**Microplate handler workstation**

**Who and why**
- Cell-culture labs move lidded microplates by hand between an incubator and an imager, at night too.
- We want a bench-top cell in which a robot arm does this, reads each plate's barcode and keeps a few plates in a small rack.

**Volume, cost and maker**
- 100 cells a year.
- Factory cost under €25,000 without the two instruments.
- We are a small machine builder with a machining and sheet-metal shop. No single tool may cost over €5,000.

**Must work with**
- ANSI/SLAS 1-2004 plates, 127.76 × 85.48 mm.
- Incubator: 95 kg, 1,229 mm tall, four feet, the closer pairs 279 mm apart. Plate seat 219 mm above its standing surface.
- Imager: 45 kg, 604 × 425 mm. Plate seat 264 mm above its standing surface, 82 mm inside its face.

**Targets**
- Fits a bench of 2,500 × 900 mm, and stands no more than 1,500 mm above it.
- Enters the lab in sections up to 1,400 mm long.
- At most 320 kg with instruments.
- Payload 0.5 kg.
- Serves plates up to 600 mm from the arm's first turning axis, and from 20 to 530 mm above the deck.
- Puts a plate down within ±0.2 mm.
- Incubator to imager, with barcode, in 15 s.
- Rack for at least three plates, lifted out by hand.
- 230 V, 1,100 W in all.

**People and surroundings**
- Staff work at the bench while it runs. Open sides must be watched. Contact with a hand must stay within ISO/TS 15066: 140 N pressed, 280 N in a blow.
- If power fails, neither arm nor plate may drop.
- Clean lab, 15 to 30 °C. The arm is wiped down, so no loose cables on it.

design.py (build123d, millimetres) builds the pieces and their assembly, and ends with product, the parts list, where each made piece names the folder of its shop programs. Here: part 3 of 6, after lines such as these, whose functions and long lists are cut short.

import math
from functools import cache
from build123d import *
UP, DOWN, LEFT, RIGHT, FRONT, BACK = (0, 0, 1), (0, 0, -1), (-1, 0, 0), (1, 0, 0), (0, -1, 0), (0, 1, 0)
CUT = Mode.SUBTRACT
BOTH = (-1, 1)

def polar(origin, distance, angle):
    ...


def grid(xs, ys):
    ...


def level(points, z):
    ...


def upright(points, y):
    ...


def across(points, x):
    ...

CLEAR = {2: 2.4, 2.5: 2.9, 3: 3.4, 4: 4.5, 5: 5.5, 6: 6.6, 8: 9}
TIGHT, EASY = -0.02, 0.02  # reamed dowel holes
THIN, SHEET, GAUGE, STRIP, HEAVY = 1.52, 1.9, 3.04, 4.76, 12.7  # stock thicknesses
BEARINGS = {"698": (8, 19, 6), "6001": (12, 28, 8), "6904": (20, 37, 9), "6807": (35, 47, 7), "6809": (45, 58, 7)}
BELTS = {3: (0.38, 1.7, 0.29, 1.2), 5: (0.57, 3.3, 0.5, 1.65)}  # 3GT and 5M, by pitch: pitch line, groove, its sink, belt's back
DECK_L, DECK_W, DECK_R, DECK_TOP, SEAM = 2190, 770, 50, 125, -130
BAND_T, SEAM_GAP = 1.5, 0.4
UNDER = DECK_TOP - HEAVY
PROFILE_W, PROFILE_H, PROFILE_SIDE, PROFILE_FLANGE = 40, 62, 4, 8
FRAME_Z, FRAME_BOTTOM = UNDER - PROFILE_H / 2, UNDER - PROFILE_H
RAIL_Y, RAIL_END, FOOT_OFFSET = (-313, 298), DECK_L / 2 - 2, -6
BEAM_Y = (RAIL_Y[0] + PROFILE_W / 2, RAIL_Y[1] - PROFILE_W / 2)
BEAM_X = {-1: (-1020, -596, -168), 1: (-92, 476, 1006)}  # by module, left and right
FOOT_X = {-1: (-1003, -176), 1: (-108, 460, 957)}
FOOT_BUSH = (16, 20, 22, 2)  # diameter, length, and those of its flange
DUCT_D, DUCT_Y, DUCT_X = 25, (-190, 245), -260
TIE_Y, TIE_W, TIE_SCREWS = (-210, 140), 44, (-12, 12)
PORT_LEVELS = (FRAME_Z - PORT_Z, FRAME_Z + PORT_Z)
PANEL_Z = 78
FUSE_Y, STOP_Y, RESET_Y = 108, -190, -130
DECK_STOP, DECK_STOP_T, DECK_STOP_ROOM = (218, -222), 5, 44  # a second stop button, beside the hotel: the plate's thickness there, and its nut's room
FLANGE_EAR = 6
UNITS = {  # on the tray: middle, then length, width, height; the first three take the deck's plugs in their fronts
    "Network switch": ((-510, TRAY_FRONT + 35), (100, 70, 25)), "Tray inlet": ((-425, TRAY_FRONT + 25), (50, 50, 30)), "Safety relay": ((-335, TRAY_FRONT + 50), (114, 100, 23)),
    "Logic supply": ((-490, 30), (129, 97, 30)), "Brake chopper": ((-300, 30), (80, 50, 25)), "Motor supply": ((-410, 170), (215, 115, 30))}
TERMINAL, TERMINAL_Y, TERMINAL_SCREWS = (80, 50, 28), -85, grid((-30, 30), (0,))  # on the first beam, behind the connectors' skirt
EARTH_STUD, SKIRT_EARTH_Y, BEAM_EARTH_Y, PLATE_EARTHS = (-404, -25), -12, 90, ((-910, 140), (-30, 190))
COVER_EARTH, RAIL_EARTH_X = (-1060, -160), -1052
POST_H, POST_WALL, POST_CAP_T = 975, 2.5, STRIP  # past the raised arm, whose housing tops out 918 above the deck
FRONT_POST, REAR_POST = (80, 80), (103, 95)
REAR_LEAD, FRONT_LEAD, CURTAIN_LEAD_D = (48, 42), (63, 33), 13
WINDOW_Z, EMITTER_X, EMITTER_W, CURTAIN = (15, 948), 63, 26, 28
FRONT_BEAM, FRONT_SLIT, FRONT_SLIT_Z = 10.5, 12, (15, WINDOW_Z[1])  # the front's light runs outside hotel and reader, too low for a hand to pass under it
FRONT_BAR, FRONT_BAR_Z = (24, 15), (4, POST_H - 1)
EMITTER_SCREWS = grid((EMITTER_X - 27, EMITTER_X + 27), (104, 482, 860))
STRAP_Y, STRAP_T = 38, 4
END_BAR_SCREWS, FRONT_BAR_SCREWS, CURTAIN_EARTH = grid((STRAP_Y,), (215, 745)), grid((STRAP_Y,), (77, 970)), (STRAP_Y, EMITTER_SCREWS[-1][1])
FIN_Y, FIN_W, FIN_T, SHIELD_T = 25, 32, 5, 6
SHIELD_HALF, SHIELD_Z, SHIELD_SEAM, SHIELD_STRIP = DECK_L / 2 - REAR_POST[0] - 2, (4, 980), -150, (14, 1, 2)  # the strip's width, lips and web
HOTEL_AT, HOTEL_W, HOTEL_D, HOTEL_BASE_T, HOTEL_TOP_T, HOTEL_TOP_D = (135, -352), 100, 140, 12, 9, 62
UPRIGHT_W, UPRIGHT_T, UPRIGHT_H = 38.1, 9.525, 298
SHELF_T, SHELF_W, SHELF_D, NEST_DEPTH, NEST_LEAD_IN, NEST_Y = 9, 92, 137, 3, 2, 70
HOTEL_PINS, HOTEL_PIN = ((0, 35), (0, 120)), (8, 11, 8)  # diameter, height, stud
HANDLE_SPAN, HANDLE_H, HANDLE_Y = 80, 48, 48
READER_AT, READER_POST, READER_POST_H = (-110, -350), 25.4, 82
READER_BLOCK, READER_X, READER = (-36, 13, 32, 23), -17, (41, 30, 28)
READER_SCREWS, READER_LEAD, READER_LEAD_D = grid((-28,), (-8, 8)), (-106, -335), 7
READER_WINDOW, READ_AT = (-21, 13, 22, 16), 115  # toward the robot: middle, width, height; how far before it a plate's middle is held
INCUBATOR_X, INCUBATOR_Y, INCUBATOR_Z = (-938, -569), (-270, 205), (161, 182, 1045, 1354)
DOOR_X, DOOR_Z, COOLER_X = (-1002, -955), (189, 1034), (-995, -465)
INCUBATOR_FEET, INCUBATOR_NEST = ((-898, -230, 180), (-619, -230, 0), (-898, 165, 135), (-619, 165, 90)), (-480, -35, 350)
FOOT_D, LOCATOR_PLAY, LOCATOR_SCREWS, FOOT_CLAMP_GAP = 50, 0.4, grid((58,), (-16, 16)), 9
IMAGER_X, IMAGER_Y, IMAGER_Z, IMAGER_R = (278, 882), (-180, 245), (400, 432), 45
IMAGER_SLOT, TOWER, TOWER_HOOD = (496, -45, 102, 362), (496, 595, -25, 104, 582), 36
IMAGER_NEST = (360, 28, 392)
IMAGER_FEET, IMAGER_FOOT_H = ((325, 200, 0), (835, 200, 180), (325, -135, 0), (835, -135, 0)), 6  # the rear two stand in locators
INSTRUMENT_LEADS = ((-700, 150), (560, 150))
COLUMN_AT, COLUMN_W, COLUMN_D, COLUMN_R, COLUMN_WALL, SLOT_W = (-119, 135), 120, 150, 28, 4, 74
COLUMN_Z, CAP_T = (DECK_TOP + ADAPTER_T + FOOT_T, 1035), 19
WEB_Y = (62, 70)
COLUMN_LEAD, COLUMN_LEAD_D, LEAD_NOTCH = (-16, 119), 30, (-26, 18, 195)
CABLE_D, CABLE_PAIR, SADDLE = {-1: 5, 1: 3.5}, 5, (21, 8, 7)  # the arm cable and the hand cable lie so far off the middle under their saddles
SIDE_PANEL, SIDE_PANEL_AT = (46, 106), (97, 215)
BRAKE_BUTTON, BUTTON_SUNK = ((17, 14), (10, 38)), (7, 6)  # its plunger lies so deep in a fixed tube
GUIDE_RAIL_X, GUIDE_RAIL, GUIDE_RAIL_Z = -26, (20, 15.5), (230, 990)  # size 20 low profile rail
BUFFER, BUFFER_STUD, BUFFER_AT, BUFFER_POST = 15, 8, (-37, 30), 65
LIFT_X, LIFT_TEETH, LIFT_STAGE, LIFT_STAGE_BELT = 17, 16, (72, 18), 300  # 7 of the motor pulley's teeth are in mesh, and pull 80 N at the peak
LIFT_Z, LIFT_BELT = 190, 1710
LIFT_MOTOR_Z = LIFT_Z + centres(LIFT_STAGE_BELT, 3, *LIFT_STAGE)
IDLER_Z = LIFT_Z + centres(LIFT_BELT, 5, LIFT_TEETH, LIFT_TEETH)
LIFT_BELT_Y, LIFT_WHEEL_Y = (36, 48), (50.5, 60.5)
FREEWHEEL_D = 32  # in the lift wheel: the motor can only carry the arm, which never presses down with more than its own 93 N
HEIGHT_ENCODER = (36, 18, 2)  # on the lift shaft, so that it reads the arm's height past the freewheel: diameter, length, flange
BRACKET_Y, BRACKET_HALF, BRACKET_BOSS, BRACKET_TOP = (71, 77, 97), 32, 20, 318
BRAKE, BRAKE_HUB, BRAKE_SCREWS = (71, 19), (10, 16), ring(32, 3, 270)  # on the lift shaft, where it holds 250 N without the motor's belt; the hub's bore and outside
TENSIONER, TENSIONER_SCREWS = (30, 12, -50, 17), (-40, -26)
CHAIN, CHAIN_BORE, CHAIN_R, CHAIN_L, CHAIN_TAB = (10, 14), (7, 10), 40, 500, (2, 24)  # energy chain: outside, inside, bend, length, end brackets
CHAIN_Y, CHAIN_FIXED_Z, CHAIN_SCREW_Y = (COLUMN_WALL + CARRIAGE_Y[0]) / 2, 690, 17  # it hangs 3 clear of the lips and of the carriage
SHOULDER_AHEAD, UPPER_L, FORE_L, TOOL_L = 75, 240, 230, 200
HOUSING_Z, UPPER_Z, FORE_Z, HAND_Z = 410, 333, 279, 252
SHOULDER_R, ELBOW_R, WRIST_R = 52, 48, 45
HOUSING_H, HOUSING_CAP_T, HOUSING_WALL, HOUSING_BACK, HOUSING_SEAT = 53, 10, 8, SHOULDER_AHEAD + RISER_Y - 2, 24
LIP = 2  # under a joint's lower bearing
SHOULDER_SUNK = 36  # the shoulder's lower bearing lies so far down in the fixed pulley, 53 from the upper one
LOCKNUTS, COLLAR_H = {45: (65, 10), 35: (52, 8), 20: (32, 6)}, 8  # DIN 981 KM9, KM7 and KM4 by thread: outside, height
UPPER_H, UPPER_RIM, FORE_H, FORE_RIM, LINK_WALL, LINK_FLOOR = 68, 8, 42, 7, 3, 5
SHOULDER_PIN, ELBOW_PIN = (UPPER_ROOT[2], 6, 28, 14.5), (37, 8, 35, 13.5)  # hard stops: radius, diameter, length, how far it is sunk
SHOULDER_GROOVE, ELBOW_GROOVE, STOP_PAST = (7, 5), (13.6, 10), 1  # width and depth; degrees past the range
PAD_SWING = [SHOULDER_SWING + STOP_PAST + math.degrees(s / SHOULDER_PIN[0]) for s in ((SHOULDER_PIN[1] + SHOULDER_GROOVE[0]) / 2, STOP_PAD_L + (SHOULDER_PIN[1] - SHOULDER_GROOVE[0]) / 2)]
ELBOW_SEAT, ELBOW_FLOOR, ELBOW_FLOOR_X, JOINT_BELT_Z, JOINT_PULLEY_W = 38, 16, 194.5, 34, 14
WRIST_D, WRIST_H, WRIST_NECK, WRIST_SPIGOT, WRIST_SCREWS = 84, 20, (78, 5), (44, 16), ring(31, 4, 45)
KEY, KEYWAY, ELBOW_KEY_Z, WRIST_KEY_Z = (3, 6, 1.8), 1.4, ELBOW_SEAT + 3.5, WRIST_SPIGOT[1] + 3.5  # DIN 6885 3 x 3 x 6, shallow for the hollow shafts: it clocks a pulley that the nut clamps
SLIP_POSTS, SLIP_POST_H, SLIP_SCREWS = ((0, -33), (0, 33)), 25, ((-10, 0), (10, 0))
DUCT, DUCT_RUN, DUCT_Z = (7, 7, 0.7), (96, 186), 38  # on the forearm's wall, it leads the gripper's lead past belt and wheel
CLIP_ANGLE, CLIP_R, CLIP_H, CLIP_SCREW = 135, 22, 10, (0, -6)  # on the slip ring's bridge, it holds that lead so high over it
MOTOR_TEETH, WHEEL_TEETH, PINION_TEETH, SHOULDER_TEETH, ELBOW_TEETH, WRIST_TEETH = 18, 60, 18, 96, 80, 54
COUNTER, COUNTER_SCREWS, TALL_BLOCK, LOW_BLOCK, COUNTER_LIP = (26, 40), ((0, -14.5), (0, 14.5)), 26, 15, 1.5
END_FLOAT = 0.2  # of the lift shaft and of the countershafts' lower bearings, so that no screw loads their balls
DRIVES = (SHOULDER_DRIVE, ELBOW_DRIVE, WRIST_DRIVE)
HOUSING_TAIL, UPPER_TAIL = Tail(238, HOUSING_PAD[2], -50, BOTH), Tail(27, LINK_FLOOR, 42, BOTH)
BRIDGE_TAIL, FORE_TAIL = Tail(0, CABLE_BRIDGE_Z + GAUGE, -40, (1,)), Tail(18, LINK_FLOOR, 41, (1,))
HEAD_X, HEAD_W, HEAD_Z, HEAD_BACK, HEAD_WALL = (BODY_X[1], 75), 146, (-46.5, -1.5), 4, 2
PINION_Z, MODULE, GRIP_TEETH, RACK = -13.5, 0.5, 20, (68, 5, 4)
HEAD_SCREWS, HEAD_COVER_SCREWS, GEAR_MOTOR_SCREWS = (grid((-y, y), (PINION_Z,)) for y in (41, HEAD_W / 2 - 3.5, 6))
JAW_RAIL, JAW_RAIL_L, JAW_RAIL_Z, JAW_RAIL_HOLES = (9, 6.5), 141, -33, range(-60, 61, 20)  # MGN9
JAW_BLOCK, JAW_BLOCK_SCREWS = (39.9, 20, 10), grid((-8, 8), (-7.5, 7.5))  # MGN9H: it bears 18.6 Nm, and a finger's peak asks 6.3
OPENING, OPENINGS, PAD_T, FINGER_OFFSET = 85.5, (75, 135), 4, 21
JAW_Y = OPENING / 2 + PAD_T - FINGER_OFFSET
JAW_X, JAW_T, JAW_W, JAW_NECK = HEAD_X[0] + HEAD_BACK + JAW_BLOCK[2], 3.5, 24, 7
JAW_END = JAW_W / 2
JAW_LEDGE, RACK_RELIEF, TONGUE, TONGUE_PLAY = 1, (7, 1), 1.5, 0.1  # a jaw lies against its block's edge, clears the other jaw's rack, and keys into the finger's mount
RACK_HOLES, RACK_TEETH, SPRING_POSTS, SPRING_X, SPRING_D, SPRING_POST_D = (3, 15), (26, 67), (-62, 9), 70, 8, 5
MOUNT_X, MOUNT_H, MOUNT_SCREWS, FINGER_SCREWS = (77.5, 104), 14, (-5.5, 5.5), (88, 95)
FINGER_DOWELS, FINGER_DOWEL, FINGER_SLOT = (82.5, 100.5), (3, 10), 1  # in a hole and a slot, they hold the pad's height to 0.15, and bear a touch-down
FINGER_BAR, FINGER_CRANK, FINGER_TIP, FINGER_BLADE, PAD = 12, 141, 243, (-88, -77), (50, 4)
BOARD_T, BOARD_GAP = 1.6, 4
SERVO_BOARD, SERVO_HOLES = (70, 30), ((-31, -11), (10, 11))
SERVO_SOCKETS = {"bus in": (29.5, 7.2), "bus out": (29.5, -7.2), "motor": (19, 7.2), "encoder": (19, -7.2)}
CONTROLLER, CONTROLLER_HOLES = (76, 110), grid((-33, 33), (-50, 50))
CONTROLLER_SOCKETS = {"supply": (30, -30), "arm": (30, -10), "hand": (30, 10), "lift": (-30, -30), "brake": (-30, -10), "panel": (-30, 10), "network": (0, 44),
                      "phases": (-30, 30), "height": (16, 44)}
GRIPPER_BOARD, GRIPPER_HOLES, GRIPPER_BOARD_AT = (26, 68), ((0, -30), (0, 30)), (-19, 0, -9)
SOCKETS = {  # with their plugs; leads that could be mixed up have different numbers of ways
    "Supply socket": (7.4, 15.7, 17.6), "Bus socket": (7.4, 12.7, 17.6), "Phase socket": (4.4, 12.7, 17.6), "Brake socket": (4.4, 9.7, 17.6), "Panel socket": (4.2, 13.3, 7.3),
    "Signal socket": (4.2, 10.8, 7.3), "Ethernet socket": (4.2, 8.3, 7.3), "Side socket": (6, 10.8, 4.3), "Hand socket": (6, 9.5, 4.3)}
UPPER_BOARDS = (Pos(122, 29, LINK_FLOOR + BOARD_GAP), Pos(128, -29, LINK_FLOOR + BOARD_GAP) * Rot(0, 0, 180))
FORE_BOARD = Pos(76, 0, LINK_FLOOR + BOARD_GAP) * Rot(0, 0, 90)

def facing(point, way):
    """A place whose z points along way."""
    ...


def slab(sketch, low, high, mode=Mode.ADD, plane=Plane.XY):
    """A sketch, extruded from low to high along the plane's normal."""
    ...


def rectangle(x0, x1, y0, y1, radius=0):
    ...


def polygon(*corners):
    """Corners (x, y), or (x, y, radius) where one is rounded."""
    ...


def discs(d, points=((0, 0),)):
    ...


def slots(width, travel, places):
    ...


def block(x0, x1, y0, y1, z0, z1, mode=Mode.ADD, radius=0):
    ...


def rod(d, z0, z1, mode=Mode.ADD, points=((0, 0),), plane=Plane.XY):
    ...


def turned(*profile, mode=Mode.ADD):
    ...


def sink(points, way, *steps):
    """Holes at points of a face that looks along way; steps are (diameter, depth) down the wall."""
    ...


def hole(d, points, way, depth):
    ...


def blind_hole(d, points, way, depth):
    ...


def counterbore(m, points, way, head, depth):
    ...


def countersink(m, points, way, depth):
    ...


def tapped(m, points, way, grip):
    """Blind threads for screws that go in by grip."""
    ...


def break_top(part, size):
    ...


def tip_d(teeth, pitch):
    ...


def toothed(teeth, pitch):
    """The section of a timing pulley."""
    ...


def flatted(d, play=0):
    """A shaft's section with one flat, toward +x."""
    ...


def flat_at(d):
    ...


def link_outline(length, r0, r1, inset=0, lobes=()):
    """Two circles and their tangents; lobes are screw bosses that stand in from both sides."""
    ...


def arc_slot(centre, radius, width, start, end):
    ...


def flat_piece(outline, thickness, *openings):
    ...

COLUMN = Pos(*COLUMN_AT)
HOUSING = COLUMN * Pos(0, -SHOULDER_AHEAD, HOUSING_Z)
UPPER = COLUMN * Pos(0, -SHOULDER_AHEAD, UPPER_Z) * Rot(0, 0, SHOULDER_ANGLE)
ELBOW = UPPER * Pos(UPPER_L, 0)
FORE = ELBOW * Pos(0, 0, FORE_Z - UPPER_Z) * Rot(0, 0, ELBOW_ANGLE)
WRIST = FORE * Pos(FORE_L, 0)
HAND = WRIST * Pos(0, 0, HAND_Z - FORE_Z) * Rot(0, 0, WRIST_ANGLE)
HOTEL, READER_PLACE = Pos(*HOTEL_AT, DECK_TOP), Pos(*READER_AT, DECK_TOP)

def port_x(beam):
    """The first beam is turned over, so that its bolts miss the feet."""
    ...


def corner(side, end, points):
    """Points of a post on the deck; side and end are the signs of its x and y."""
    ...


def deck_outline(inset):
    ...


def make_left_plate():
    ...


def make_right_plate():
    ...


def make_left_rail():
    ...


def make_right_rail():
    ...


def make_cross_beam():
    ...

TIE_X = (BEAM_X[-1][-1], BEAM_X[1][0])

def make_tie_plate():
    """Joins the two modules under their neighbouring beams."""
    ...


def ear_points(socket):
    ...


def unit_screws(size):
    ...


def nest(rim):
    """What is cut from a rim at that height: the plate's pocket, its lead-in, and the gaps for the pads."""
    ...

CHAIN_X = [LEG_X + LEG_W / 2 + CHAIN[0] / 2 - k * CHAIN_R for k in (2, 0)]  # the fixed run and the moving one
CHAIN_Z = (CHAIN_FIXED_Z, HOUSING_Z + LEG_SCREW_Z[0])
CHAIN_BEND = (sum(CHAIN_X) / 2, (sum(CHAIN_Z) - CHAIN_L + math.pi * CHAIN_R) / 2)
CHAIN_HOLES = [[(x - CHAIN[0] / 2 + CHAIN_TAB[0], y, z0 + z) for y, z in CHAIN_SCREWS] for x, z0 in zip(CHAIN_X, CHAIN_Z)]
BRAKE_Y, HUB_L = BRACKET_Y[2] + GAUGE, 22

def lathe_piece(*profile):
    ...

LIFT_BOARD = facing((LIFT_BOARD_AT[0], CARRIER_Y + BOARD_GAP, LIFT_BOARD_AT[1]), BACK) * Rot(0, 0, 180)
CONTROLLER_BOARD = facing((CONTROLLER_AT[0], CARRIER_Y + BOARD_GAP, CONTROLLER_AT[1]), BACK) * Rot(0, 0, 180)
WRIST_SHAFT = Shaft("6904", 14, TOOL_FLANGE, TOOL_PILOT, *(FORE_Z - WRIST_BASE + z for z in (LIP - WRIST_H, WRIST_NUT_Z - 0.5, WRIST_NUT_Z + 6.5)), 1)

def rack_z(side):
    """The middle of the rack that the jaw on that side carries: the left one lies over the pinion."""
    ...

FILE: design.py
def jaw(side):
    """Its origin lies on the block's face; x runs along the rail."""
    top, half, edge, neck = rack_z(side) - JAW_RAIL_Z + RACK[2] / 2, JAW_W / 2, JAW_BLOCK[1] / 2, MOUNT_X[0] + TONGUE - JAW_X
    with BuildPart() as piece:
        block(-half, half, -edge - JAW_LEDGE, top, 0, JAW_T)
        block(-half, half, -edge - JAW_LEDGE, -edge, -JAW_LEDGE, 0)
        block(-half, half, -JAW_NECK / 2, JAW_NECK / 2, JAW_T, neck)
        racks = [(side * (JAW_END - y), rack_z(side) - JAW_RAIL_Z) for y in RACK_HOLES]
        hole(CLEAR[2], level(racks, JAW_T), UP, JAW_T)
        hole(CLEAR[3], level(JAW_BLOCK_SCREWS, JAW_T), UP, JAW_T)
        tapped(3, level(grid(MOUNT_SCREWS, (0,)), neck), UP, 6 + TONGUE)
        if side > 0:
            block(-half, half, edge, edge + RACK_RELIEF[0], 0, RACK_RELIEF[1], CUT)
            hole(3, [(SPRING_POSTS[1], PINION_Z - JAW_RAIL_Z, JAW_T)], UP, JAW_T)
    return piece.part


def make_left_jaw():
    return jaw(1)


def make_right_jaw():
    return jaw(-1)


TOOTH_PITCH, BACKLASH, FLANK = math.pi * MODULE, 0.05, math.tan(math.radians(20))
PINION_BORE = flatted(3, 0.03)
RACK_GAPS = [x for k in range(-20, 30) if RACK_TEETH[0] < (x := JAW_Y + JAW_END + k * TOOTH_PITCH) < RACK_TEETH[1]]


def make_rack():
    """Along x from the jaw's end, with its pitch line on y = 0 and its teeth toward +y."""
    length, width, height = RACK
    gap = lambda y: (TOOTH_PITCH / 2 + BACKLASH) / 2 + y * FLANK
    with BuildPart() as rack:
        block(0, length, MODULE - height, MODULE, 0, width)
        with BuildSketch():
            with Locations(*grid(RACK_GAPS, (0,))):
                add(polygon(*((way * gap(y), y) for way, y in ((-1, -1.25 * MODULE), (1, -1.25 * MODULE), (1, 2 * MODULE), (-1, 2 * MODULE)))))
        extrude(amount=width, dir=UP, mode=CUT)
        hole(2, level(grid(RACK_HOLES, (MODULE - height / 2,)), width), UP, width)
    return rack.part


def make_grip_pinion():
    pitch_r = MODULE * GRIP_TEETH / 2
    base, root, tip = pitch_r * math.cos(math.atan(FLANK)), pitch_r - 1.25 * MODULE, pitch_r + MODULE
    involute = lambda r: math.tan(a := math.acos(min(base / r, 1))) - a
    half = lambda r: math.degrees((TOOTH_PITCH / 2 - BACKLASH) / 2 / pitch_r + involute(pitch_r) - involute(r))
    with BuildPart() as pinion:
        with BuildSketch():
            with BuildLine():
                for k in range(GRIP_TEETH):
                    on = lambda r, way, tooth=k: polar((0, 0), r, 360 * tooth / GRIP_TEETH + way * half(r))
                    for way in BOTH:
                        Line(on(root, way), on(base, way))
                        ThreePointArc(on(base, way), on(pitch_r, way), on(tip, way))
                    Line(on(tip, -1), on(tip, 1))
                    Line(on(root, 1), on(root, -1, k + 1))
            make_face()
        extrude(amount=RACK[1], dir=UP)
        slab(PINION_BORE, 0, RACK[1], CUT)
    return pinion.part


def make_finger_mount():
    """Its origin lies on the jaw's neck; x runs out to the finger."""
    length = MOUNT_X[1] - MOUNT_X[0]
    with BuildPart() as mount:
        block(-JAW_W / 2 - 1, FINGER_OFFSET, -MOUNT_H / 2, MOUNT_H / 2, 0, length, radius=1)
        block(-JAW_W, JAW_W, -(JAW_NECK + TONGUE_PLAY) / 2, (JAW_NECK + TONGUE_PLAY) / 2, 0, TONGUE, CUT)
        counterbore(3, level(grid(MOUNT_SCREWS, (0,)), length), UP, length - 14, length)
        tapped(3, [(FINGER_OFFSET, 0, x - MOUNT_X[0]) for x in FINGER_SCREWS], RIGHT, 7.2)
        blind_hole(FINGER_DOWEL[0] + TIGHT, [(FINGER_OFFSET, 0, x - MOUNT_X[0]) for x in FINGER_DOWELS], RIGHT, 6)
    return mount.part


def finger_slot():
    return slots(FINGER_DOWEL[0] + EASY, FINGER_SLOT, [(FINGER_DOWELS[1], JAW_RAIL_Z)])


def make_finger():
    low, high, drop = JAW_RAIL_Z - FINGER_BAR / 2, JAW_RAIL_Z + FINGER_BAR / 2, FINGER_CRANK + FINGER_BAR
    outline = polygon((MOUNT_X[0], low, 1), (FINGER_CRANK, low, 3), (FINGER_CRANK, FINGER_BLADE[0], 3), (FINGER_TIP, FINGER_BLADE[0], 2),
                      (FINGER_TIP, FINGER_BLADE[1], 2), (drop, FINGER_BLADE[1], 3), (drop, high, 3), (MOUNT_X[0], high, 1))
    return flat_piece(outline, STRIP, discs(CLEAR[3], grid(FINGER_SCREWS, (JAW_RAIL_Z,))), discs(FINGER_DOWEL[0] + EASY, [(FINGER_DOWELS[0], JAW_RAIL_Z)]), finger_slot())


def make_finger_pad():
    """90 Shore A; thick, so that the fingers pass outside shelves, plates and lids."""
    return flat_piece(rectangle(-PAD[0] / 2, PAD[0] / 2, -PAD[1] / 2, PAD[1] / 2, 0.5), PAD_T)


SPRING_Y = (SPRING_POSTS[0] + SPRING_POST_D / 2, JAW_Y + SPRING_POSTS[1] - SPRING_POST_D / 2)
SPRING_WIRE, SPRING_COILS, SPRING_FREE = 1, 49, 62  # free length inside its full loops; hooked round the posts, 8.5 longer than drawn, it pulls 23 N on a plate's width and 38 N wide open


def make_grip_spring():
    return flat_piece(discs(SPRING_D), SPRING_Y[1] - SPRING_Y[0], discs(SPRING_D - 2 * SPRING_WIRE))


def bare_board(size, holes):
    return flat_piece(rectangle(-size[0] / 2, size[0] / 2, -size[1] / 2, size[1] / 2), BOARD_T, discs(3.2, holes))


def make_servo_board():
    return bare_board(SERVO_BOARD, SERVO_HOLES)


def make_controller_board():
    return bare_board(CONTROLLER, CONTROLLER_HOLES)


def make_gripper_board():
    return bare_board(GRIPPER_BOARD, GRIPPER_HOLES)

# ---------------------------------------------------------------- standard parts

CAP_HEADS = {2: (3.8, 1.5), 3: (5.5, 2.5), 4: (7, 3), 5: (8.5, 4), 6: (10, 5), 8: (13, 6)}  # head, key
BUTTON_HEADS = {3: (5.7, 2), 4: (7.6, 2.5), 5: (9.5, 3), 6: (10.5, 4)}


def hexagon(flats):
    with BuildSketch() as shape:
        RegularPolygon(flats / 2, 6, major_radius=False)
    return shape.sketch


@cache
def screw(standard):
    kind, size = standard.split(" M")
    m, length = (int(v) for v in size.split("x"))
    head, key = (CAP_HEADS if kind == "ISO4762" else BUTTON_HEADS)[m]
    top, form = {"ISO4762": (m, ((m, 0), (head, 0), (head, m, 0.1 * m))),
                 "ISO7380": (0.55 * m, ((m, 0), (head, 0), (head, 0.1 * m), (0.8 * head, 0.38 * m), (1.25 * key, 0.55 * m))),
                 "ISO10642": (0, ((m, -0.62 * m), (2.24 * m, 0)))}[kind]
    with BuildPart() as piece:
        turned((0, -length), (m, -length, 0.1 * m), *form, (0, top))
        slab(hexagon(key), top - 0.4 * m, top, CUT)
    return piece.part


def nut(m, flats, height):
    return flat_piece(hexagon(flats), height, discs(m))


def washer(bore, outside, thickness):
    return flat_piece(discs(outside), thickness, discs(bore))


def dowel(d, length):
    return lathe_piece((0, 0), (d, 0, 0.1 * d), (d, length, 0.1 * d), (0, length))


def hex_post(length, stud=0):
    """An M4 hexagon spacer: tapped at both ends, or with a stud under it."""
    with BuildPart() as piece:
        slab(hexagon(7), 0, length)
        hole(4, [(0, 0, length)], UP, 10)
        rod(4, -stud, 0) if stud else hole(4, [(0, 0, 0)], DOWN, 10)
    return piece.part


def ball_row(bearing, play=0):
    d, outside, width = BEARINGS[bearing]
    land, race, near, far = d + 0.32 * (outside - d) + 2 * play, d + 0.7 * (outside - d) + 2 * play, 0.3 * width - play, 0.7 * width + play
    return ((land, near), (race, near), (race, far), (land, far)) if d >= 30 else ()


@cache
def inner_ring(bearing):
    d, outside, width = BEARINGS[bearing]
    face = d + 0.32 * (outside - d)
    return lathe_piece((d, 0, 0.3), (face, 0), *ball_row(bearing), (face, width), (d, width, 0.3))


@cache
def outer_ring(bearing):
    d, outside, width = BEARINGS[bearing]
    bore, face = d + 0.32 * (outside - d) + 0.1, outside - 0.32 * (outside - d)
    return lathe_piece((face, 0), (outside, 0, 0.3), (outside, width, 0.3), (face, width), (face, width - 0.3), (bore, width - 0.3),
                       *ball_row(bearing, 0.05)[::-1], (bore, 0.3), (face, 0.3))


def locknut(shaft):
    outside, height = LOCKNUTS[shaft.d]
    with BuildPart() as piece:
        rod(outside, 0, height)
        rod(shaft.d, 0, height, CUT)
        with BuildSketch():
            with PolarLocations(outside / 2, 4):
                Rectangle(4, 4)
        extrude(amount=height, mode=CUT)
    return piece.part


def parallel_key():
    return flat_piece(slots(KEY[0], KEY[1] - KEY[0], [Rot(0, 0, 90)]), KEY[0])


def timing_pulley(teeth, pitch, bore, face, hub=(0, 0), flange=0):
    """Along z: a hub (diameter, length), a flange, the teeth and a flange; the bore is a sketch."""
    rim, start = tip_d(teeth, pitch) + 0.5 + pitch, hub[1]
    with BuildPart() as piece:
        slab(toothed(teeth, pitch), start + flange, start + flange + face)
        for z in (start, start + flange + face)[:2 * bool(flange)]:
            rod(rim, z, z + flange)
        if hub[1]:
            rod(hub[0], 0, start)
        slab(bore, 0, face + 2 * flange + hub[1], CUT)
    return piece.part


def belt(large, small, pitch, span, width):
    link = (span, tip_d(large, pitch) / 2, tip_d(small, pitch) / 2)
    return flat_piece(link_outline(*link, 0.01 - BELTS[pitch][3]), width, link_outline(*link, -0.01))


def motor_case(d, length, pilot, shaft, screws, m, flange=0):
    """A flat servo motor from its face back; the shaft leaves toward +z. A square flange has holes of 5.5, whose play tensions the belt."""
    with BuildPart() as case:
        turned((0, -length), (d, -length, 1), (d, 0, 1), (pilot, 0), (pilot, 2), (shaft + 0.06, 2), (shaft + 0.06, -2 * m - 1),
               (d - 9, -2 * m - 1), (d - 9, 2 - length), (0, 2 - length))
        if flange:
            slab(rectangle(-d / 2, d / 2, -d / 2, d / 2, 4) - discs(d - 4), -flange, 0)
        hole(5.5 if flange else m, level(screws, 0), UP, flange or 2 * m)
    return case.part


def motor_rotor(d, length, shaft, reach, m):
    with BuildPart() as rotor:
        turned((0, 2.05 - length), (d - 9.5, 2.05 - length), (d - 9.5, -2 * m - 1.05), (shaft, -2 * m - 1.05), (shaft, reach, 0.3), (0, reach))
        block(flat_at(shaft), shaft, -shaft, shaft, 3, reach, CUT)
    return rotor.part


def can(d, length):
    return lathe_piece((0, -length), (d, -length, 1), (d, 0), (0, 0))


GEAR_MOTOR, GEAR_MOTOR_REACH = (16, 42), JAW_X - HEAD_X[0] - 0.3


def gear_motor_case():
    d, length = GEAR_MOTOR
    with BuildPart() as case:
        turned((0, -length), (d, -length, 0.5), (d, 0), (7, 0), (7, 2), (3.04, 2), (3.04, -6), (9, -6), (9, -10), (0, -10))
        hole(2, level([(y, 0) for y, _ in GEAR_MOTOR_SCREWS], 0), UP, 4)
    return case.part


def gear_motor_shaft():
    with BuildPart() as shaft:
        turned((0, -9.95), (8.8, -9.95), (8.8, -6.05), (3, -6.05), (3, GEAR_MOTOR_REACH, 0.2), (0, GEAR_MOTOR_REACH))
        block(flat_at(3), 3, -3, 3, GEAR_MOTOR_REACH - RACK[1] - 0.1, GEAR_MOTOR_REACH, CUT)
    return shaft.part


def rail_section(width, height, play=0):
    w, groove, top = width / 2 + play, 0.1 * width, height + play
    half = [(w, 0), (w, 0.5 * height - play), (w - groove, 0.55 * height - play), (w - groove, 0.7 * height - play), (w, 0.75 * height - play), (w, top)]
    return polygon(*half, *((-y, z) for y, z in half[::-1]))


def profile_rail(width, height, ends, holes, m, head):
    with BuildPart() as rail:
        slab(rail_section(width, height), *ends, plane=Plane.YZ)
        sink(level(grid(holes, (0,)), height), UP, (1.9 * m + 0.2, 0), (1.9 * m + 0.2, head), (CLEAR[m], head), (CLEAR[m], height))
    return rail.part


def rail_block(length, width, top, rail, screws, m, depth):
    with BuildPart() as piece:
        block(-length / 2, length / 2, -width / 2, width / 2, 0.2 * top, top)
        slab(rail_section(*rail, 0.03), -length, length, CUT, Plane.YZ)
        hole(m, level(screws, top), UP, depth)
    return piece.part


IDLER_W = LIFT_BELT_Y[1] - LIFT_BELT_Y[0] + 3


def idler_sleeve():
    with BuildPart() as sleeve:
        turned((0, 0), (13, 0), (13, 4), (17, 4), (17, 12), (13, 12), (13, IDLER_W + 0.5), (0, IDLER_W + 0.5))
        countersink(5, [(0, 0, IDLER_W + 0.5)], UP, IDLER_W + 0.5)
    return sleeve.part


def idler_pulley():
    with BuildPart() as idler:
        add(timing_pulley(LIFT_TEETH, 5, discs(13.06), IDLER_W - 2.6, flange=1.3))
        rod(17.06, 3.45, 11.55, CUT)
    return idler.part


BRAKE_DISC = (50, 5, 8)  # diameter, and its faces over the brake's foot


def lift_brake():
    (d, length), (disc, low, high), bore = BRAKE, BRAKE_DISC, BRAKE_HUB[1] + 1
    with BuildPart() as brake:
        turned((bore, 0), (d, 0), (d, length, 1), (bore, length), (bore, high + 0.15), (disc + 2, high + 0.15), (disc + 2, low - 0.15), (bore, low - 0.15))
        hole(CLEAR[3], level(BRAKE_SCREWS, length), UP, length)
    return brake.part


def brake_hub():
    foot = END_FLOAT - GAUGE
    with BuildPart() as hub:
        rod(BRAKE_HUB[1], foot, foot + HUB_L)
        rod(*BRAKE_DISC)
        slab(flatted(BRAKE_HUB[0], 0.03), foot, foot + HUB_L, CUT)
    return hub.part


def freewheel():
    width = LIFT_WHEEL_Y[1] - LIFT_WHEEL_Y[0]
    with BuildPart() as hub:
        rod(FREEWHEEL_D, 0, width)
        rod(24, width, width + 1)
        slab(flatted(12, 0.03), 0, width + 1, CUT)
    return hub.part


def height_encoder():
    """Its flange lies under the brake's screws, and its cup reads the magnet on the shaft's end."""
    d, length, flange = HEIGHT_ENCODER
    with BuildPart() as encoder:
        turned((20, 0), (BRAKE[0], 0), (BRAKE[0], flange), (d, flange), (d, length, 1), (0, length), (0, 6), (20, 6))
        hole(CLEAR[3], level(BRAKE_SCREWS, flange), UP, flange)
    return encoder.part


def chain_band(thickness):
    """The hanging loop, seen from the front."""
    x, z = CHAIN_BEND
    middle = [Pos(x, z + CHAIN_L / 2) * Rot(0, 0, 90)]
    with BuildSketch() as band:
        add(slots(2 * CHAIN_R + thickness, CHAIN_L, middle))
        add(slots(2 * CHAIN_R - thickness, CHAIN_L, middle), mode=CUT)
        for way, end in zip(BOTH, CHAIN_Z):
            add(rectangle(x, x + way * 2 * CHAIN_R, end, z + 2 * CHAIN_L), mode=CUT)
    return band.sketch


def energy_chain():
    (thickness, width), (tab, length) = CHAIN, CHAIN_TAB
    with BuildPart() as chain:
        slab(chain_band(thickness), -CHAIN_Y - width / 2, width / 2 - CHAIN_Y, plane=Plane.XZ)
        slab(chain_band(CHAIN_BORE[0]), -CHAIN_Y - CHAIN_BORE[1] / 2, CHAIN_BORE[1] / 2 - CHAIN_Y, CUT, Plane.XZ)
        for x, z, holes in zip(CHAIN_X, CHAIN_Z, CHAIN_HOLES):
            block(x - thickness / 2, x - thickness / 2 + tab, CHAIN_Y - width / 2, CHAIN_Y + width / 2, z, z + length)
            countersink(3, holes, RIGHT, tab)
    return chain.part


def trunking(size, ends):
    depth, width, wall = size
    return flat_piece(rectangle(0, depth, -width / 2, width / 2), ends[1] - ends[0], rectangle(wall, depth - wall, wall - width / 2, width / 2 - wall))


def lead_clip():
    """The lead snaps into its tower, and runs along x."""
    with BuildPart() as clip:
        block(-3.5, 3.5, -9.5, 2.75, 0, 3, radius=1)
        block(-3.5, 3.5, -2.75, 2.75, 3, CLIP_H + 2, radius=1)
        hole(2.5, [(3.5, 0, CLIP_H)], RIGHT, 7)
        block(-3.5, 3.5, -0.9, 0.9, CLIP_H, CLIP_H + 2, CUT)
        hole(CLEAR[3], [(*CLIP_SCREW, 3)], UP, 3)
    return clip.part


def stop_pad():
    half = (PAD_SWING[1] - PAD_SWING[0]) / 2
    return flat_piece(arc_slot((0, 0), SHOULDER_PIN[0], SHOULDER_GROOVE[0], -half, half), SHOULDER_GROOVE[1])


def hotel_pin():
    d, height, stud = HOTEL_PIN
    with BuildPart() as pin:
        turned((0, -stud), (5, -stud, 0.5), (5, 0), (d, 0), (d, 4), (d - 3, height), (0, height))
        slab(hexagon(3), height - 3, height, CUT)
    return pin.part


def buffer():
    return lathe_piece((0, -BUFFER_STUD), (4, -BUFFER_STUD), (4, 0), (BUFFER, 0), (BUFFER, BUFFER, 1), (0, BUFFER))


def spring_post(foot):
    """Screwed in at that x of the hand; its groove takes the spring's hook."""
    d, groove = SPRING_POST_D, SPRING_X - foot
    return lathe_piece((0, -3.5), (3, -3.5), (3, 0), (d, 0), (d, groove - 0.7), (3.5, groove - 0.7), (3.5, groove + 0.7), (d, groove + 0.7), (d, groove + 4, 0.3), (0, groove + 4))


def cable_saddle():
    width, length, height = SADDLE
    with BuildPart() as saddle:
        block(-width / 2, width / 2, -length / 2, length / 2, 0, height, radius=1)
        for side, d in CABLE_D.items():
            block(side * CABLE_PAIR - d / 2, side * CABLE_PAIR + d / 2, -length, length, 0, d, CUT)
        hole(CLEAR[3], [(0, 0, height)], UP, height)
    return saddle.part


SLIP_RING = (12.4, 19, 2, 6)  # diameter, length, flange, rotor


def slip_ring_stator():
    d, length, flange, _ = SLIP_RING
    with BuildPart() as stator:
        turned((5.06, -length), (d, -length), (d, 0), (25, 0), (25, flange), (0, flange), (0, -4), (9, -4), (9, 3 - length), (5.06, 3 - length))
        hole(CLEAR[2], level(SLIP_SCREWS, flange), UP, flange)
    return stator.part


def slip_ring_rotor():
    _, length, _, stub = SLIP_RING
    return lathe_piece((0, -length - stub), (5, -length - stub, 0.3), (5, 3.05 - length), (8.8, 3.05 - length), (8.8, -4.05), (0, -4.05))


def rotor_sleeve():
    """Turns the slip ring's rotor with the wrist shaft, and lets it run out of line."""
    _, length, _, stub = SLIP_RING
    return lathe_piece((5, -length - stub), (WRIST_SHAFT.bore, -length - stub, 1), (WRIST_SHAFT.bore, -length - 1), (5, -length - 1))


def board_socket(name):
    """A keyed socket with its plug in it."""
    x, y, z = SOCKETS[name]
    with BuildPart() as socket:
        block(-x / 2, x / 2, -y / 2, y / 2, 0, 0.56 * z)
        block(-x / 2, x / 2, 1.4 - y / 2, y / 2 - 1.4, 0.56 * z, z)
    return socket.part


FOOT_STUD = (20, 27, 80)  # hexagon from, to, top


def levelling_foot():
    with BuildPart() as foot:
        turned((0, 0), (50, 0, 1), (50, 14), (20, FOOT_STUD[0]), (12, FOOT_STUD[0]), (12, FOOT_STUD[2], 1), (0, FOOT_STUD[2]))
        slab(hexagon(14), *FOOT_STUD[:2])
    return foot.part


def foot_bush():
    d, length, flange, thickness = FOOT_BUSH
    return lathe_piece((12, -thickness), (flange, -thickness), (flange, 0), (d + 0.05, 0), (d + 0.05, length - thickness, 0.5), (12, length - thickness))


def cable_sleeve(length, d=DUCT_D):
    """Lines a cable hole; its collar stands on z = 0."""
    return lathe_piece((d - 3, -length), (d, -length, 0.5), (d, 0), (d + 4, 0), (d + 4, 1.5), (d - 3, 1.5, 1))


def shield_strip():
    width, lip, web = SHIELD_STRIP
    grooves = [rectangle(side * web / 2, side * width, -SHIELD_T, 0) for side in BOTH]
    return flat_piece(rectangle(-width / 2, width / 2, -SHIELD_T - lip, lip), SHIELD_Z[1] - SHIELD_Z[0], *grooves)


def edge_band():
    return flat_piece(deck_outline(0), HEAVY, deck_outline(BAND_T))


def panel_socket(socket, mouths, mouth):
    """A flanged connector; z = 0 is the skirt's outer face."""
    _, w, h = socket
    with BuildPart() as piece:
        block(0.3 - w / 2, w / 2 - 0.3, 0.3 - h / 2, h / 2 - 0.3, -26, 0, radius=1)
        block(-w / 2 - FLANGE_EAR - 4, w / 2 + FLANGE_EAR + 4, -h / 2 - 3, h / 2 + 3, 0, 2.5, radius=5)
        hole(CLEAR[3], level(ear_points(socket), 2.5), UP, 2.5)
        for x in mouths:
            block(x - mouth[0] / 2 - 3, x + mouth[0] / 2 + 3, -mouth[1] / 2 - 3, mouth[1] / 2 + 3, 2.5, 6, radius=3)
            block(x - mouth[0] / 2, x + mouth[0] / 2, -mouth[1] / 2, mouth[1] / 2, -9, 6, CUT, 1.5)
    return piece.part


def fitting(thread, inside, *outside):
    """A round panel part: its thread goes in by inside, and outside are (diameter, z) steps from the panel's face."""
    steps = [p for (d, z), (_, below) in zip(outside, ((0, 0), *outside)) for p in ((d, below), (d, z))]
    return lathe_piece((0, -inside), (thread, -inside), (thread, 0), *steps[:-1], (*steps[-1], 1), (0, outside[-1][1]))


def brake_button():
    """It takes a pen to press it."""
    with BuildPart() as button:
        add(fitting(12, 20, *BRAKE_BUTTON))
        hole(BUTTON_SUNK[0], [(0, 0, BRAKE_BUTTON[-1][1])], UP, BUTTON_SUNK[1])
    return button.part


def tray_unit(name):
    size = UNITS[name][1]
    with BuildPart() as unit:
        block(-size[0] / 2, size[0] / 2, -size[1] / 2, size[1] / 2, 0, size[2], radius=2)
        hole(4, level(unit_screws(size), 0), DOWN, 7)
    return unit.part


def mains_terminal():
    length, width, height = TERMINAL
    return flat_piece(rectangle(-length / 2, length / 2, -width / 2, width / 2, 2), height, discs(CLEAR[4], TERMINAL_SCREWS))


CURTAIN_Z = (WINDOW_Z[0] - 10, WINDOW_Z[1] + 10)
EMITTER_THREADS = [(x - EMITTER_X, 0, z) for x, z in EMITTER_SCREWS]
POST_SIDE, POST_FACE = (size - POST_WALL for size in FRONT_POST)


def curtain_bar():
    """Its face lies on y = 0; three straps hold it."""
    with BuildPart() as bar:
        block(-CURTAIN / 2, CURTAIN / 2, -CURTAIN, 0, *CURTAIN_Z)
        for z in {z for _, z in EMITTER_SCREWS}:
            block(-30.5, 30.5, -4, 0, z - 6, z + 6)
        hole(3, EMITTER_THREADS, BACK, 4)
    return bar.part


def strapped(screws, start, half, side):
    """Straps from a bar in a front post to the screws in the post's side; the right post's are mirrored."""
    for y, z in screws:
        block(POST_SIDE - STRAP_T, POST_SIDE, min(start, y - 6), max(start, y + 6), z - half, z + half)
    hole(3, across(screws, POST_SIDE), RIGHT, STRAP_T)
    if side > 0:
        mirror(about=Plane.YZ, mode=Mode.REPLACE)


def end_bar(side):
    """In a front post, it faces the rear post's bar."""
    with BuildPart() as bar:
        block(EMITTER_X - CURTAIN / 2, EMITTER_X + CURTAIN / 2, POST_FACE - CURTAIN, POST_FACE, *CURTAIN_Z, radius=2)
        strapped(END_BAR_SCREWS, POST_FACE - CURTAIN / 2, 6, side)
    return bar.part


def front_bar(side):
    """In a front post, it faces the other one's."""
    depth, width = FRONT_BAR
    with BuildPart() as bar:
        block(POST_SIDE - depth, POST_SIDE, FRONT_BEAM - width / 2, FRONT_BEAM + width / 2, *FRONT_BAR_Z, radius=1.5)
        strapped(FRONT_BAR_SCREWS, FRONT_BEAM, 4, side)
    return bar.part


def bow_handle():
    half = HANDLE_SPAN / 2
    with BuildPart() as handle:
        slab(polygon((-half - 4, 0), (half + 4, 0), (half + 4, HANDLE_H, 14), (-half - 4, HANDLE_H, 14)), -6, 6, plane=Plane.XZ)
        slab(polygon((4 - half, -1), (half - 4, -1), (half - 4, HANDLE_H - 8, 6), (4 - half, HANDLE_H - 8, 6)), -6, 6, CUT, Plane.XZ)
        hole(4, level(grid((-half, half), (0,)), 0), DOWN, 10)
    return handle.part


def reader_case():
    w, d, h = READER
    with BuildPart() as case:
        block(READER_X - w / 2, READER_X + w / 2, -d / 2, d / 2, 0, h - 2, radius=5)
        hole(3, level(READER_SCREWS, 0), DOWN, 9)
    return case.part


def reader_window():
    width, height = READER_WINDOW[2:]
    return flat_piece(rectangle(-width / 2, width / 2, -height / 2, height / 2, 2), 1)


def reader_lamp():
    """Lights when a code is read."""
    return flat_piece(rectangle(READER_X + 3 - READER[0] / 2, READER_X + READER[0] / 2 - 3, 3 - READER[1] / 2, READER[1] / 2 - 3, 3), 2)


def reader_plug():
    return lathe_piece((0, 0), (16, 0), (16, 6), (8, 8), (6, 20), (0, 20))


# ---------------------------------------------------------------- the two instruments, bought whole; their insides are left out

def casing(x, y, z, wall, radius=2):
    block(*x, *y, *z, radius=radius)
    block(x[0] + wall, x[1] - wall, y[0] + wall, y[1] - wall, z[0] + wall, z[1] - wall, CUT, max(radius - wall, 0))


def incubator_cabinet():
    (x0, x1), (y0, y1), (_, y, z) = INCUBATOR_X, INCUBATOR_Y, INCUBATOR_NEST
    with BuildPart() as cabinet:
        casing(INCUBATOR_X, INCUBATOR_Y, INCUBATOR_Z[1:3], 6)
        block(DOOR_X[1], x0, y0 + 7, y1 - 7, DOOR_Z[0] + 8, DOOR_Z[1] - 4)  # door gasket
        hole(5, upright(grid((x0 - 5,), (DOOR_Z[0] + 22, DOOR_Z[1] - 28)), y0 + 7), FRONT, 2)  # screw heads
        block(x1 - 3, x1, y - 60, y + 60, z - 10, z + 45, CUT)  # gate
    return cabinet.part


def incubator_plinth():
    with BuildPart() as plinth:
        casing(INCUBATOR_X, INCUBATOR_Y, INCUBATOR_Z[:2], 4)
    return plinth.part


def incubator_door():
    with BuildPart() as door:
        casing(DOOR_X, (INCUBATOR_Y[0] + 3, INCUBATOR_Y[1]), DOOR_Z, 4, 1)
    return door.part


def incubator_grip():
    y, (z0, z1) = INCUBATOR_Y[0], DOOR_Z
    with BuildPart() as grip:
        block(DOOR_X[0], DOOR_X[1] - 2, y, y + 3, z0, z1)
        slab(polygon((y, z0), (y + 40, z0), (y + 58, z0 + 18), (y + 58, z1 - 18), (y + 40, z1), (y, z1)), DOOR_X[0] - 6, DOOR_X[0], plane=Plane.YZ)
    return grip.part


DISPLAY, LOUVRES, LOUVRE_PITCH = (100, 172, 1132, 1308), (-232, 50, 1085), 36.5
MAINS_SWITCH, ALARM_KEY = (102, 172, 1086, 1110), (22, 42, 1110, 1136)


def incubator_cooler():
    (x0, x1), (y0, y1), z = COOLER_X, INCUBATOR_Y, INCUBATOR_Z[2:]
    with BuildPart() as cooler:
        casing(COOLER_X, INCUBATOR_Y, z, 6)
        slab(polygon((x0 + 46, y0), (x0 + 55, y0 + 4), (x0 + 58, y0 + 4), (x0 + 58, y0)), *z, CUT)  # the fascia's bevel, and the seam behind it
        hole(6, across(grid((sum(ALARM_KEY[:2]) / 2,), (ALARM_KEY[2] - 8, ALARM_KEY[3] + 8)), x0), LEFT, 2)  # screw heads
        for k in range(6):
            low = LOUVRES[2] + k * LOUVRE_PITCH
            slab(polygon((x0 - 1, low), (x0 + 0.5, low), (x0 + 5, low + LOUVRE_PITCH - 2), (x0 - 1, low + LOUVRE_PITCH - 2)),
                 -(LOUVRES[1] if k > 1 else LOUVRES[1] - 45), -LOUVRES[0], CUT, Plane.XZ)
    return cooler.part


def fascia_part(y0, y1, z0, z1, proud, rockers=()):
    face = COOLER_X[0] - proud
    with BuildPart() as piece:
        slab(rectangle(y0, y1, z0, z1, 2), face, COOLER_X[0], plane=Plane.YZ)
        for y in rockers:
            slab(polygon((face, z0 + 3), (face, z1 - 3), (face - 5, z1 - 3)), -y - 12, 12 - y, plane=Plane.XZ)
    return piece.part


def incubator_foot():
    top = INCUBATOR_Z[0] - DECK_TOP
    return lathe_piece((0, 0), (FOOT_D, 0), (FOOT_D, 10), (14, 17), (10, 17), (10, top), (0, top))


def transfer_nest():
    x, y, z = INCUBATOR_NEST
    with BuildPart() as nest:
        block(INCUBATOR_X[1], x + 42, y - 40, y + 40, z - 86, z - 76, radius=4)
        rod(44, z - 76, z - 56, points=[(x + 8, y)])
        rod(28, z - 56, z - 12, points=[(x + 8, y)])
        block(x - 70, x + 70, y - 40, y + 40, z - 12, z - 6, radius=4)
        rod(5, z - 6, z + 4, points=grid((x - 67, x + 67), (y - 30, y + 30)))
        hole(3, upright(grid(range(x - 60, x + 61, 30), (z - 9,)), y - 40), FRONT, 2)  # screw heads
        hole(5, level(grid((x - 40, x + 40), (y - 22, y + 22)), z - 6), UP, 1.5)
    return nest.part


def imager_slot():
    block(IMAGER_X[0] - 1, IMAGER_SLOT[0], *IMAGER_SLOT[1:], IMAGER_Z[1], CUT)


def imager_cheeks(mode):
    """The top's colour runs down both sides of the slot's mouth."""
    for y, way in zip(IMAGER_SLOT[1:3], BOTH):
        slab(polygon((y, IMAGER_SLOT[3]), (y + way * 24, IMAGER_Z[0]), (y, IMAGER_Z[0])), IMAGER_X[0], IMAGER_X[0] + 6, mode, Plane.YZ)


def imager_body():
    (x0, x1), (y0, y1), base = IMAGER_X, IMAGER_Y, DECK_TOP + IMAGER_FOOT_H
    with BuildPart() as body:
        block(x0, x1, y0, y1, base, IMAGER_Z[0], radius=IMAGER_R)
        slab(polygon((362, base), (790, base), (761, 163), (392, 163)), -y1, -y0, CUT, Plane.XZ)
        imager_slot()
        imager_cheeks(CUT)
        block(x0 + 8, x1 - 8, y0 + 8, y1 - 8, 171, IMAGER_SLOT[3] - 8, CUT, IMAGER_R)
        hole(5.5, upright(grid([345 + 8.5 * k for k in range(4)], [194 + 8.5 * k for k in range(22)]), y0), FRONT, 9)  # vents
        hole(5, upright(grid((333, 823), (231, 382)), y0), FRONT, 2)  # screw heads
        for x, y in grid((x0 + IMAGER_R + 1, x1 - IMAGER_R - 1), IMAGER_Y):  # seams of the corner pieces
            block(x - 0.5, x + 0.5, y - 1, y + 1, base, IMAGER_Z[0], CUT)
    return body.part


def imager_top():
    with BuildPart() as top:
        block(*IMAGER_X, *IMAGER_Y, *IMAGER_Z, radius=IMAGER_R)
        break_top(top, 2)
        block(IMAGER_X[0] + 6, IMAGER_X[1] - 6, IMAGER_Y[0] + 6, IMAGER_Y[1] - 6, IMAGER_Z[0], IMAGER_Z[1] - 6, CUT, IMAGER_R - 6)
        block(IMAGER_X[0], IMAGER_SLOT[0] + 6, IMAGER_SLOT[1] - 6, IMAGER_SLOT[2] + 6, IMAGER_Z[0], IMAGER_Z[1] - 3)
        imager_slot()
        imager_cheeks(Mode.ADD)
    return top.part


def tower_side(front=0, inset=0):
    _, _, y0, y1, top = TOWER
    return polygon((y0 + front, IMAGER_Z[1]), (y1, IMAGER_Z[1]), (y1, top - inset), (y0 + front, top - inset, 22 - inset))


def imager_tower():
    """Its hood stands out before the side panel, and frames it."""
    with BuildPart() as tower:
        slab(tower_side(), *TOWER[:2], plane=Plane.YZ)
        slab(tower_side(TOWER_HOOD, 4), TOWER[0], TOWER[0] + 3, CUT, Plane.YZ)
        hole(5, upright(grid((TOWER[0] + 15, TOWER[1] - 14), (457, 511, 551)), TOWER[2]), FRONT, 2)
    return tower.part


def imager_carrier():
    x, y, z = IMAGER_NEST
    with BuildPart() as carrier:
        block(IMAGER_X[0] + 8, IMAGER_SLOT[0], IMAGER_SLOT[1], IMAGER_SLOT[2], IMAGER_SLOT[3], z - NEST_DEPTH, radius=2)
        block(IMAGER_X[0] + 8, IMAGER_SLOT[0], IMAGER_SLOT[2] - 4, IMAGER_SLOT[2], z - NEST_DEPTH, IMAGER_Z[1] - 2)
        block(x - SHELF_D / 2, x + SHELF_D / 2, y - SHELF_W / 2, y + SHELF_W / 2, z - NEST_DEPTH, z)
        with Locations(Pos(x + NEST_Y, y) * Rot(0, 0, 90)):
            add(nest(z), mode=CUT)
    return carrier.part


def imager_rail():
    with BuildPart() as rail:
        block(IMAGER_X[0] + 40, IMAGER_SLOT[0], IMAGER_SLOT[2] - 7, IMAGER_SLOT[2] - 4, IMAGER_Z[1] - 16, IMAGER_Z[1] - 10)
    return rail.part


# ---------------------------------------------------------------- the record of copies

COPIES, STANDARD = {}, {}  # piece: [(body, place), ...]; piece: its standard


def fit(name, piece, bodies, *places):
    """Copies of a piece, each recorded with the body that it moves with."""
    places = places or (Location(),)
    COPIES.setdefault(name, []).extend(zip([bodies] * len(places) if isinstance(bodies, str) else bodies, places))
    return [place * piece for place in places]


def screws(name, standard, body, place, points, way):
    STANDARD[name] = standard
    return fit(name, screw(standard), body, *(place * facing(p, way) for p in points))


def rings(name, size, body, *places):
    """Inner or outer rings of ball bearings, by the last word of the name."""
    STANDARD[name] = f"BEARING {size}"
    return fit(name, (inner_ring if name.endswith("inner") else outer_ring)(size), body, *places)


def of(name, *numbers):
    return [f"{name}-{k}" for k in numbers or range(1, len(COPIES[name]) + 1)]


def on(place, points, z=0):
    return [place * Pos(x, y, z) for x, y in points]


WORLD = Location()
LINK_PLACES = {"upper arm": UPPER, "forearm": FORE}
for each in DRIVES:
    each.floor = LINK_PLACES[each.link] * Pos(0, 0, LINK_FLOOR)
    each.shaft, each.face = each.floor * each.counter, each.floor * each.motor * Pos(0, 0, each.post)
    each.bearings = [each.shaft * Pos(0, 0, END_FLOAT), each.shaft * Pos(0, 0, each.block - COUNTER_LIP - BEARINGS["698"][2])]
    each.belt = each.floor * Pos(*each.axis, each.post + 1 - each.belt_w) * Rot(0, 0, each.toward_counter)
LINKS, COUNTERS, ROTORS = [d.link for d in DRIVES], [f"{d.name} counter" for d in DRIVES], [f"{d.name} rotor" for d in DRIVES]
times = lambda count, bodies: [body for body in bodies for _ in range(count)]


def drive_screws(name, standard, bodies, places):
    STANDARD[name] = standard
    return fit(name, screw(standard), times(len(places) // len(bodies), bodies), *places)


def pinion(drive):
    return timing_pulley(PINION_TEETH, 3, flatted(8, 0.03), drive.belt_w + 0.4, (11, drive.post - 0.5 - drive.belt_w - drive.block + COUNTER_LIP), 1.3)


FLIP = Rot(180, 0, 0)
LIFT_AXIS = lambda y, z=LIFT_Z, way=FRONT: COLUMN * facing((LIFT_X, y, z), way)
LIFT_FACE = LIFT_AXIS(BRACKET_Y[1], LIFT_MOTOR_Z)
LIFT_BEARINGS = (LIFT_AXIS(BRACKET_Y[0] + LIP + BEARINGS["6001"][2]), LIFT_AXIS(BRACKET_Y[2]))
IDLER = LIFT_AXIS(WEB_Y[0] - TENSIONER[1], IDLER_Z)
RAIL_PLACE = lambda z: COLUMN * facing((GUIDE_RAIL_X, WEB_Y[0], z), FRONT) * Rot(0, 0, 90)
SIDE = COLUMN * facing((-COLUMN_W / 2, *SIDE_PANEL_AT), LEFT) * Rot(0, 0, 180)
SHOULDER_BEARINGS = [HOUSING * Pos(0, 0, z) for z in (-SHOULDER_SUNK, HOUSING_SEAT - BEARINGS["6809"][2])]
ELBOW_BEARINGS = [ELBOW * Pos(0, 0, z) for z in (LIP, ELBOW_SEAT - BEARINGS["6807"][2])]
WRIST_BEARINGS = [WRIST * Pos(0, 0, z) for z in (LIP - WRIST_H, WRIST_SPIGOT[1] - BEARINGS["6904"][2])]
ELBOW_HUB, WRIST_HUB = FORE * Pos(0, 0, UPPER_Z - FORE_Z), HAND * Pos(0, 0, FORE_Z - HAND_Z)
SLIP = WRIST * Pos(0, 0, LINK_FLOOR + SLIP_POST_H + GAUGE)
SADDLES, SADDLE_BODIES = (UPPER * UPPER_TAIL.saddle, FORE * FORE_TAIL.saddle, HOUSING * HOUSING_TAIL.saddle), (*LINK_PLACES, "carriage")

FORE_WALL = FORE * Rot(0, 0, -math.degrees(math.asin((ELBOW_R - WRIST_R) / FORE_L))) * Pos(0, ELBOW_R - LINK_WALL, DUCT_Z)
BRAKE_FOOT = LIFT_AXIS(BRAKE_Y, way=BACK)
AHEAD = lambda x, y=0, z=0: HAND * facing((x, y, z), RIGHT)
JAWS = {1: "left jaw", -1: "right jaw"}
HAND_BOARD = HAND * facing(GRIPPER_BOARD_AT, DOWN)
SERVO_BOARDS = (COLUMN * LIFT_BOARD, UPPER * UPPER_BOARDS[0], UPPER * UPPER_BOARDS[1], FORE * FORE_BOARD)
SERVO_BODIES = ("frame", *LINKS)
CONTROL = COLUMN * CONTROLLER_BOARD
controller_sockets = lambda *names: on(CONTROL, [CONTROLLER_SOCKETS[n] for n in names], BOARD_T)
servo_sockets = lambda *names: [p for board in SERVO_BOARDS for p in on(board, [SERVO_SOCKETS[n] for n in names], BOARD_T)]
END_FACE = lambda side, y: facing((side * (RAIL_END + SHEET), y, PANEL_Z), (side, 0, 0))
ALL_BEAMS, ALL_FEET = BEAM_X[-1] + BEAM_X[1], grid(FOOT_X[-1] + FOOT_X[1], [y + FOOT_OFFSET for y in RAIL_Y])
POST_PLACES = {(side, end): Pos(side * DECK_L / 2, end * DECK_W / 2, DECK_TOP) * Rot(0, 0, 90 + 90 * end) for side in BOTH for end in BOTH}
CURTAINS = [Pos(*corner(side, 1, [(EMITTER_X, REAR_POST[1] - POST_WALL)])[0], DECK_TOP) * Rot(0, 0, 180) for side in BOTH]
TERMINAL_FOOT = facing((BEAM_X[-1][0] - PROFILE_W / 2, TERMINAL_Y, FRAME_Z), LEFT)
EARTH_STUDS = (Pos(*EARTH_STUD, FRAME_BOTTOM), facing((-RAIL_END, SKIRT_EARTH_Y, PANEL_Z), RIGHT), Pos(*COVER_EARTH, FRAME_BOTTOM))
BONDS = (facing((BEAM_X[-1][0] + PROFILE_W / 2, BEAM_EARTH_Y, FRAME_Z), RIGHT), *(facing((*at, UNDER), DOWN) for at in PLATE_EARTHS),
         *(facing((RAIL_EARTH_X, y, FRAME_Z), way) for y, way in zip(BEAM_Y, (BACK, FRONT))))
STOPS = (END_FACE(1, STOP_Y), Pos(*DECK_STOP, DECK_TOP))
HOTEL_TOP = HOTEL * Pos(0, 0, HOTEL_BASE_T + UPRIGHT_H)
READER_SEAT = READER_PLACE * Pos(0, 0, READER_POST_H + READER_BLOCK[3])


def post_side(side, end, points):
    """Places on the face that a post turns to the deck's middle, from points (y, z) of the post."""
    width = (REAR_POST if end > 0 else FRONT_POST)[0]
    return [facing((*corner(side, end, [(width, y)])[0], DECK_TOP + z), (-side, 0, 0)) for y, z in points]


if __name__ == "__main__":
    assembly = Compound(children=[
        *fit("Left rail", make_left_rail(), "frame", *on(WORLD, grid((0,), RAIL_Y), FRAME_Z)),  # Left rail
        *fit("Right rail", make_right_rail(), "frame", *on(WORLD, grid((0,), RAIL_Y), FRAME_Z)),  # Right rail
        *fit("Cross beam", make_cross_beam(), "frame", *(Pos(x, 0, FRAME_Z) * Rot(0, 180 * (port_x(x) < x), 0) for x in ALL_BEAMS)),  # Cross beam
        *screws("Frame bolt", "ISO4762 M6x55", "frame", WORLD, upright(grid(map(port_x, ALL_BEAMS), PORT_LEVELS), BEAM_Y[0] - PROFILE_W), FRONT),  # Frame bolt
        *screws("Frame bolt", "ISO4762 M6x55", "frame", WORLD, upright(grid(map(port_x, ALL_BEAMS), PORT_LEVELS), BEAM_Y[1] + PROFILE_W), BACK),  # Frame bolt
        *fit("Tie plate", make_tie_plate(), "frame", *on(WORLD, grid((0,), TIE_Y), FRAME_BOTTOM - STRIP)),  # Tie plate
        *screws("Tie screw", "ISO7380 M6x12", "frame", WORLD, level(grid(TIE_X, [y + dy for y in TIE_Y for dy in TIE_SCREWS]), FRAME_BOTTOM - STRIP), DOWN),  # Tie screw
        *fit("Beam grommet", cable_sleeve(PROFILE_W), "frame", *(facing((x + PROFILE_W / 2, y, FRAME_Z), RIGHT) for x, y in grid(ALL_BEAMS, DUCT_Y))),  # Beam grommet
        *fit("Rail grommet", cable_sleeve(PROFILE_W), "frame", *(facing((DUCT_X, y - PROFILE_W / 2, FRAME_Z), FRONT) for y in RAIL_Y)),  # Rail grommet
        *fit("Deck grommet", cable_sleeve(HEAVY), "frame", *on(WORLD, INSTRUMENT_LEADS, DECK_TOP)),  # Deck grommet
        *fit("Curtain grommet", cable_sleeve(HEAVY, CURTAIN_LEAD_D), "frame", *on(WORLD, [p for s in BOTH for p in corner(s, 1, [REAR_LEAD]) + corner(s, -1, [FRONT_LEAD])], DECK_TOP)),  # Curtain grommet
        *fit("Reader grommet", washer(3.6, READER_LEAD_D, HEAVY), "frame", Pos(*READER_LEAD, UNDER)),  # Reader grommet-1
        *fit("Column grommet", cable_sleeve(38, COLUMN_LEAD_D), "frame", COLUMN * Pos(*COLUMN_LEAD, COLUMN_Z[0])),  # Column grommet-1
        *fit("Foot bush", foot_bush(), "frame", *on(WORLD, ALL_FEET, FRAME_BOTTOM)),  # Foot bush
        *fit("Levelling foot", levelling_foot(), "frame", *on(WORLD, ALL_FEET)),  # Levelling foot
        *fit("Foot locknut", nut(12, 18, 6), "frame", *on(WORLD, ALL_FEET, FRAME_BOTTOM - FOOT_BUSH[3] - 6)),  # Foot locknut
        *fit("Left plate", make_left_plate(), "frame", Pos(0, 0, UNDER)),  # Left plate-1
        *fit("Right plate", make_right_plate(), "frame", Pos(0, 0, UNDER)),  # Right plate-1
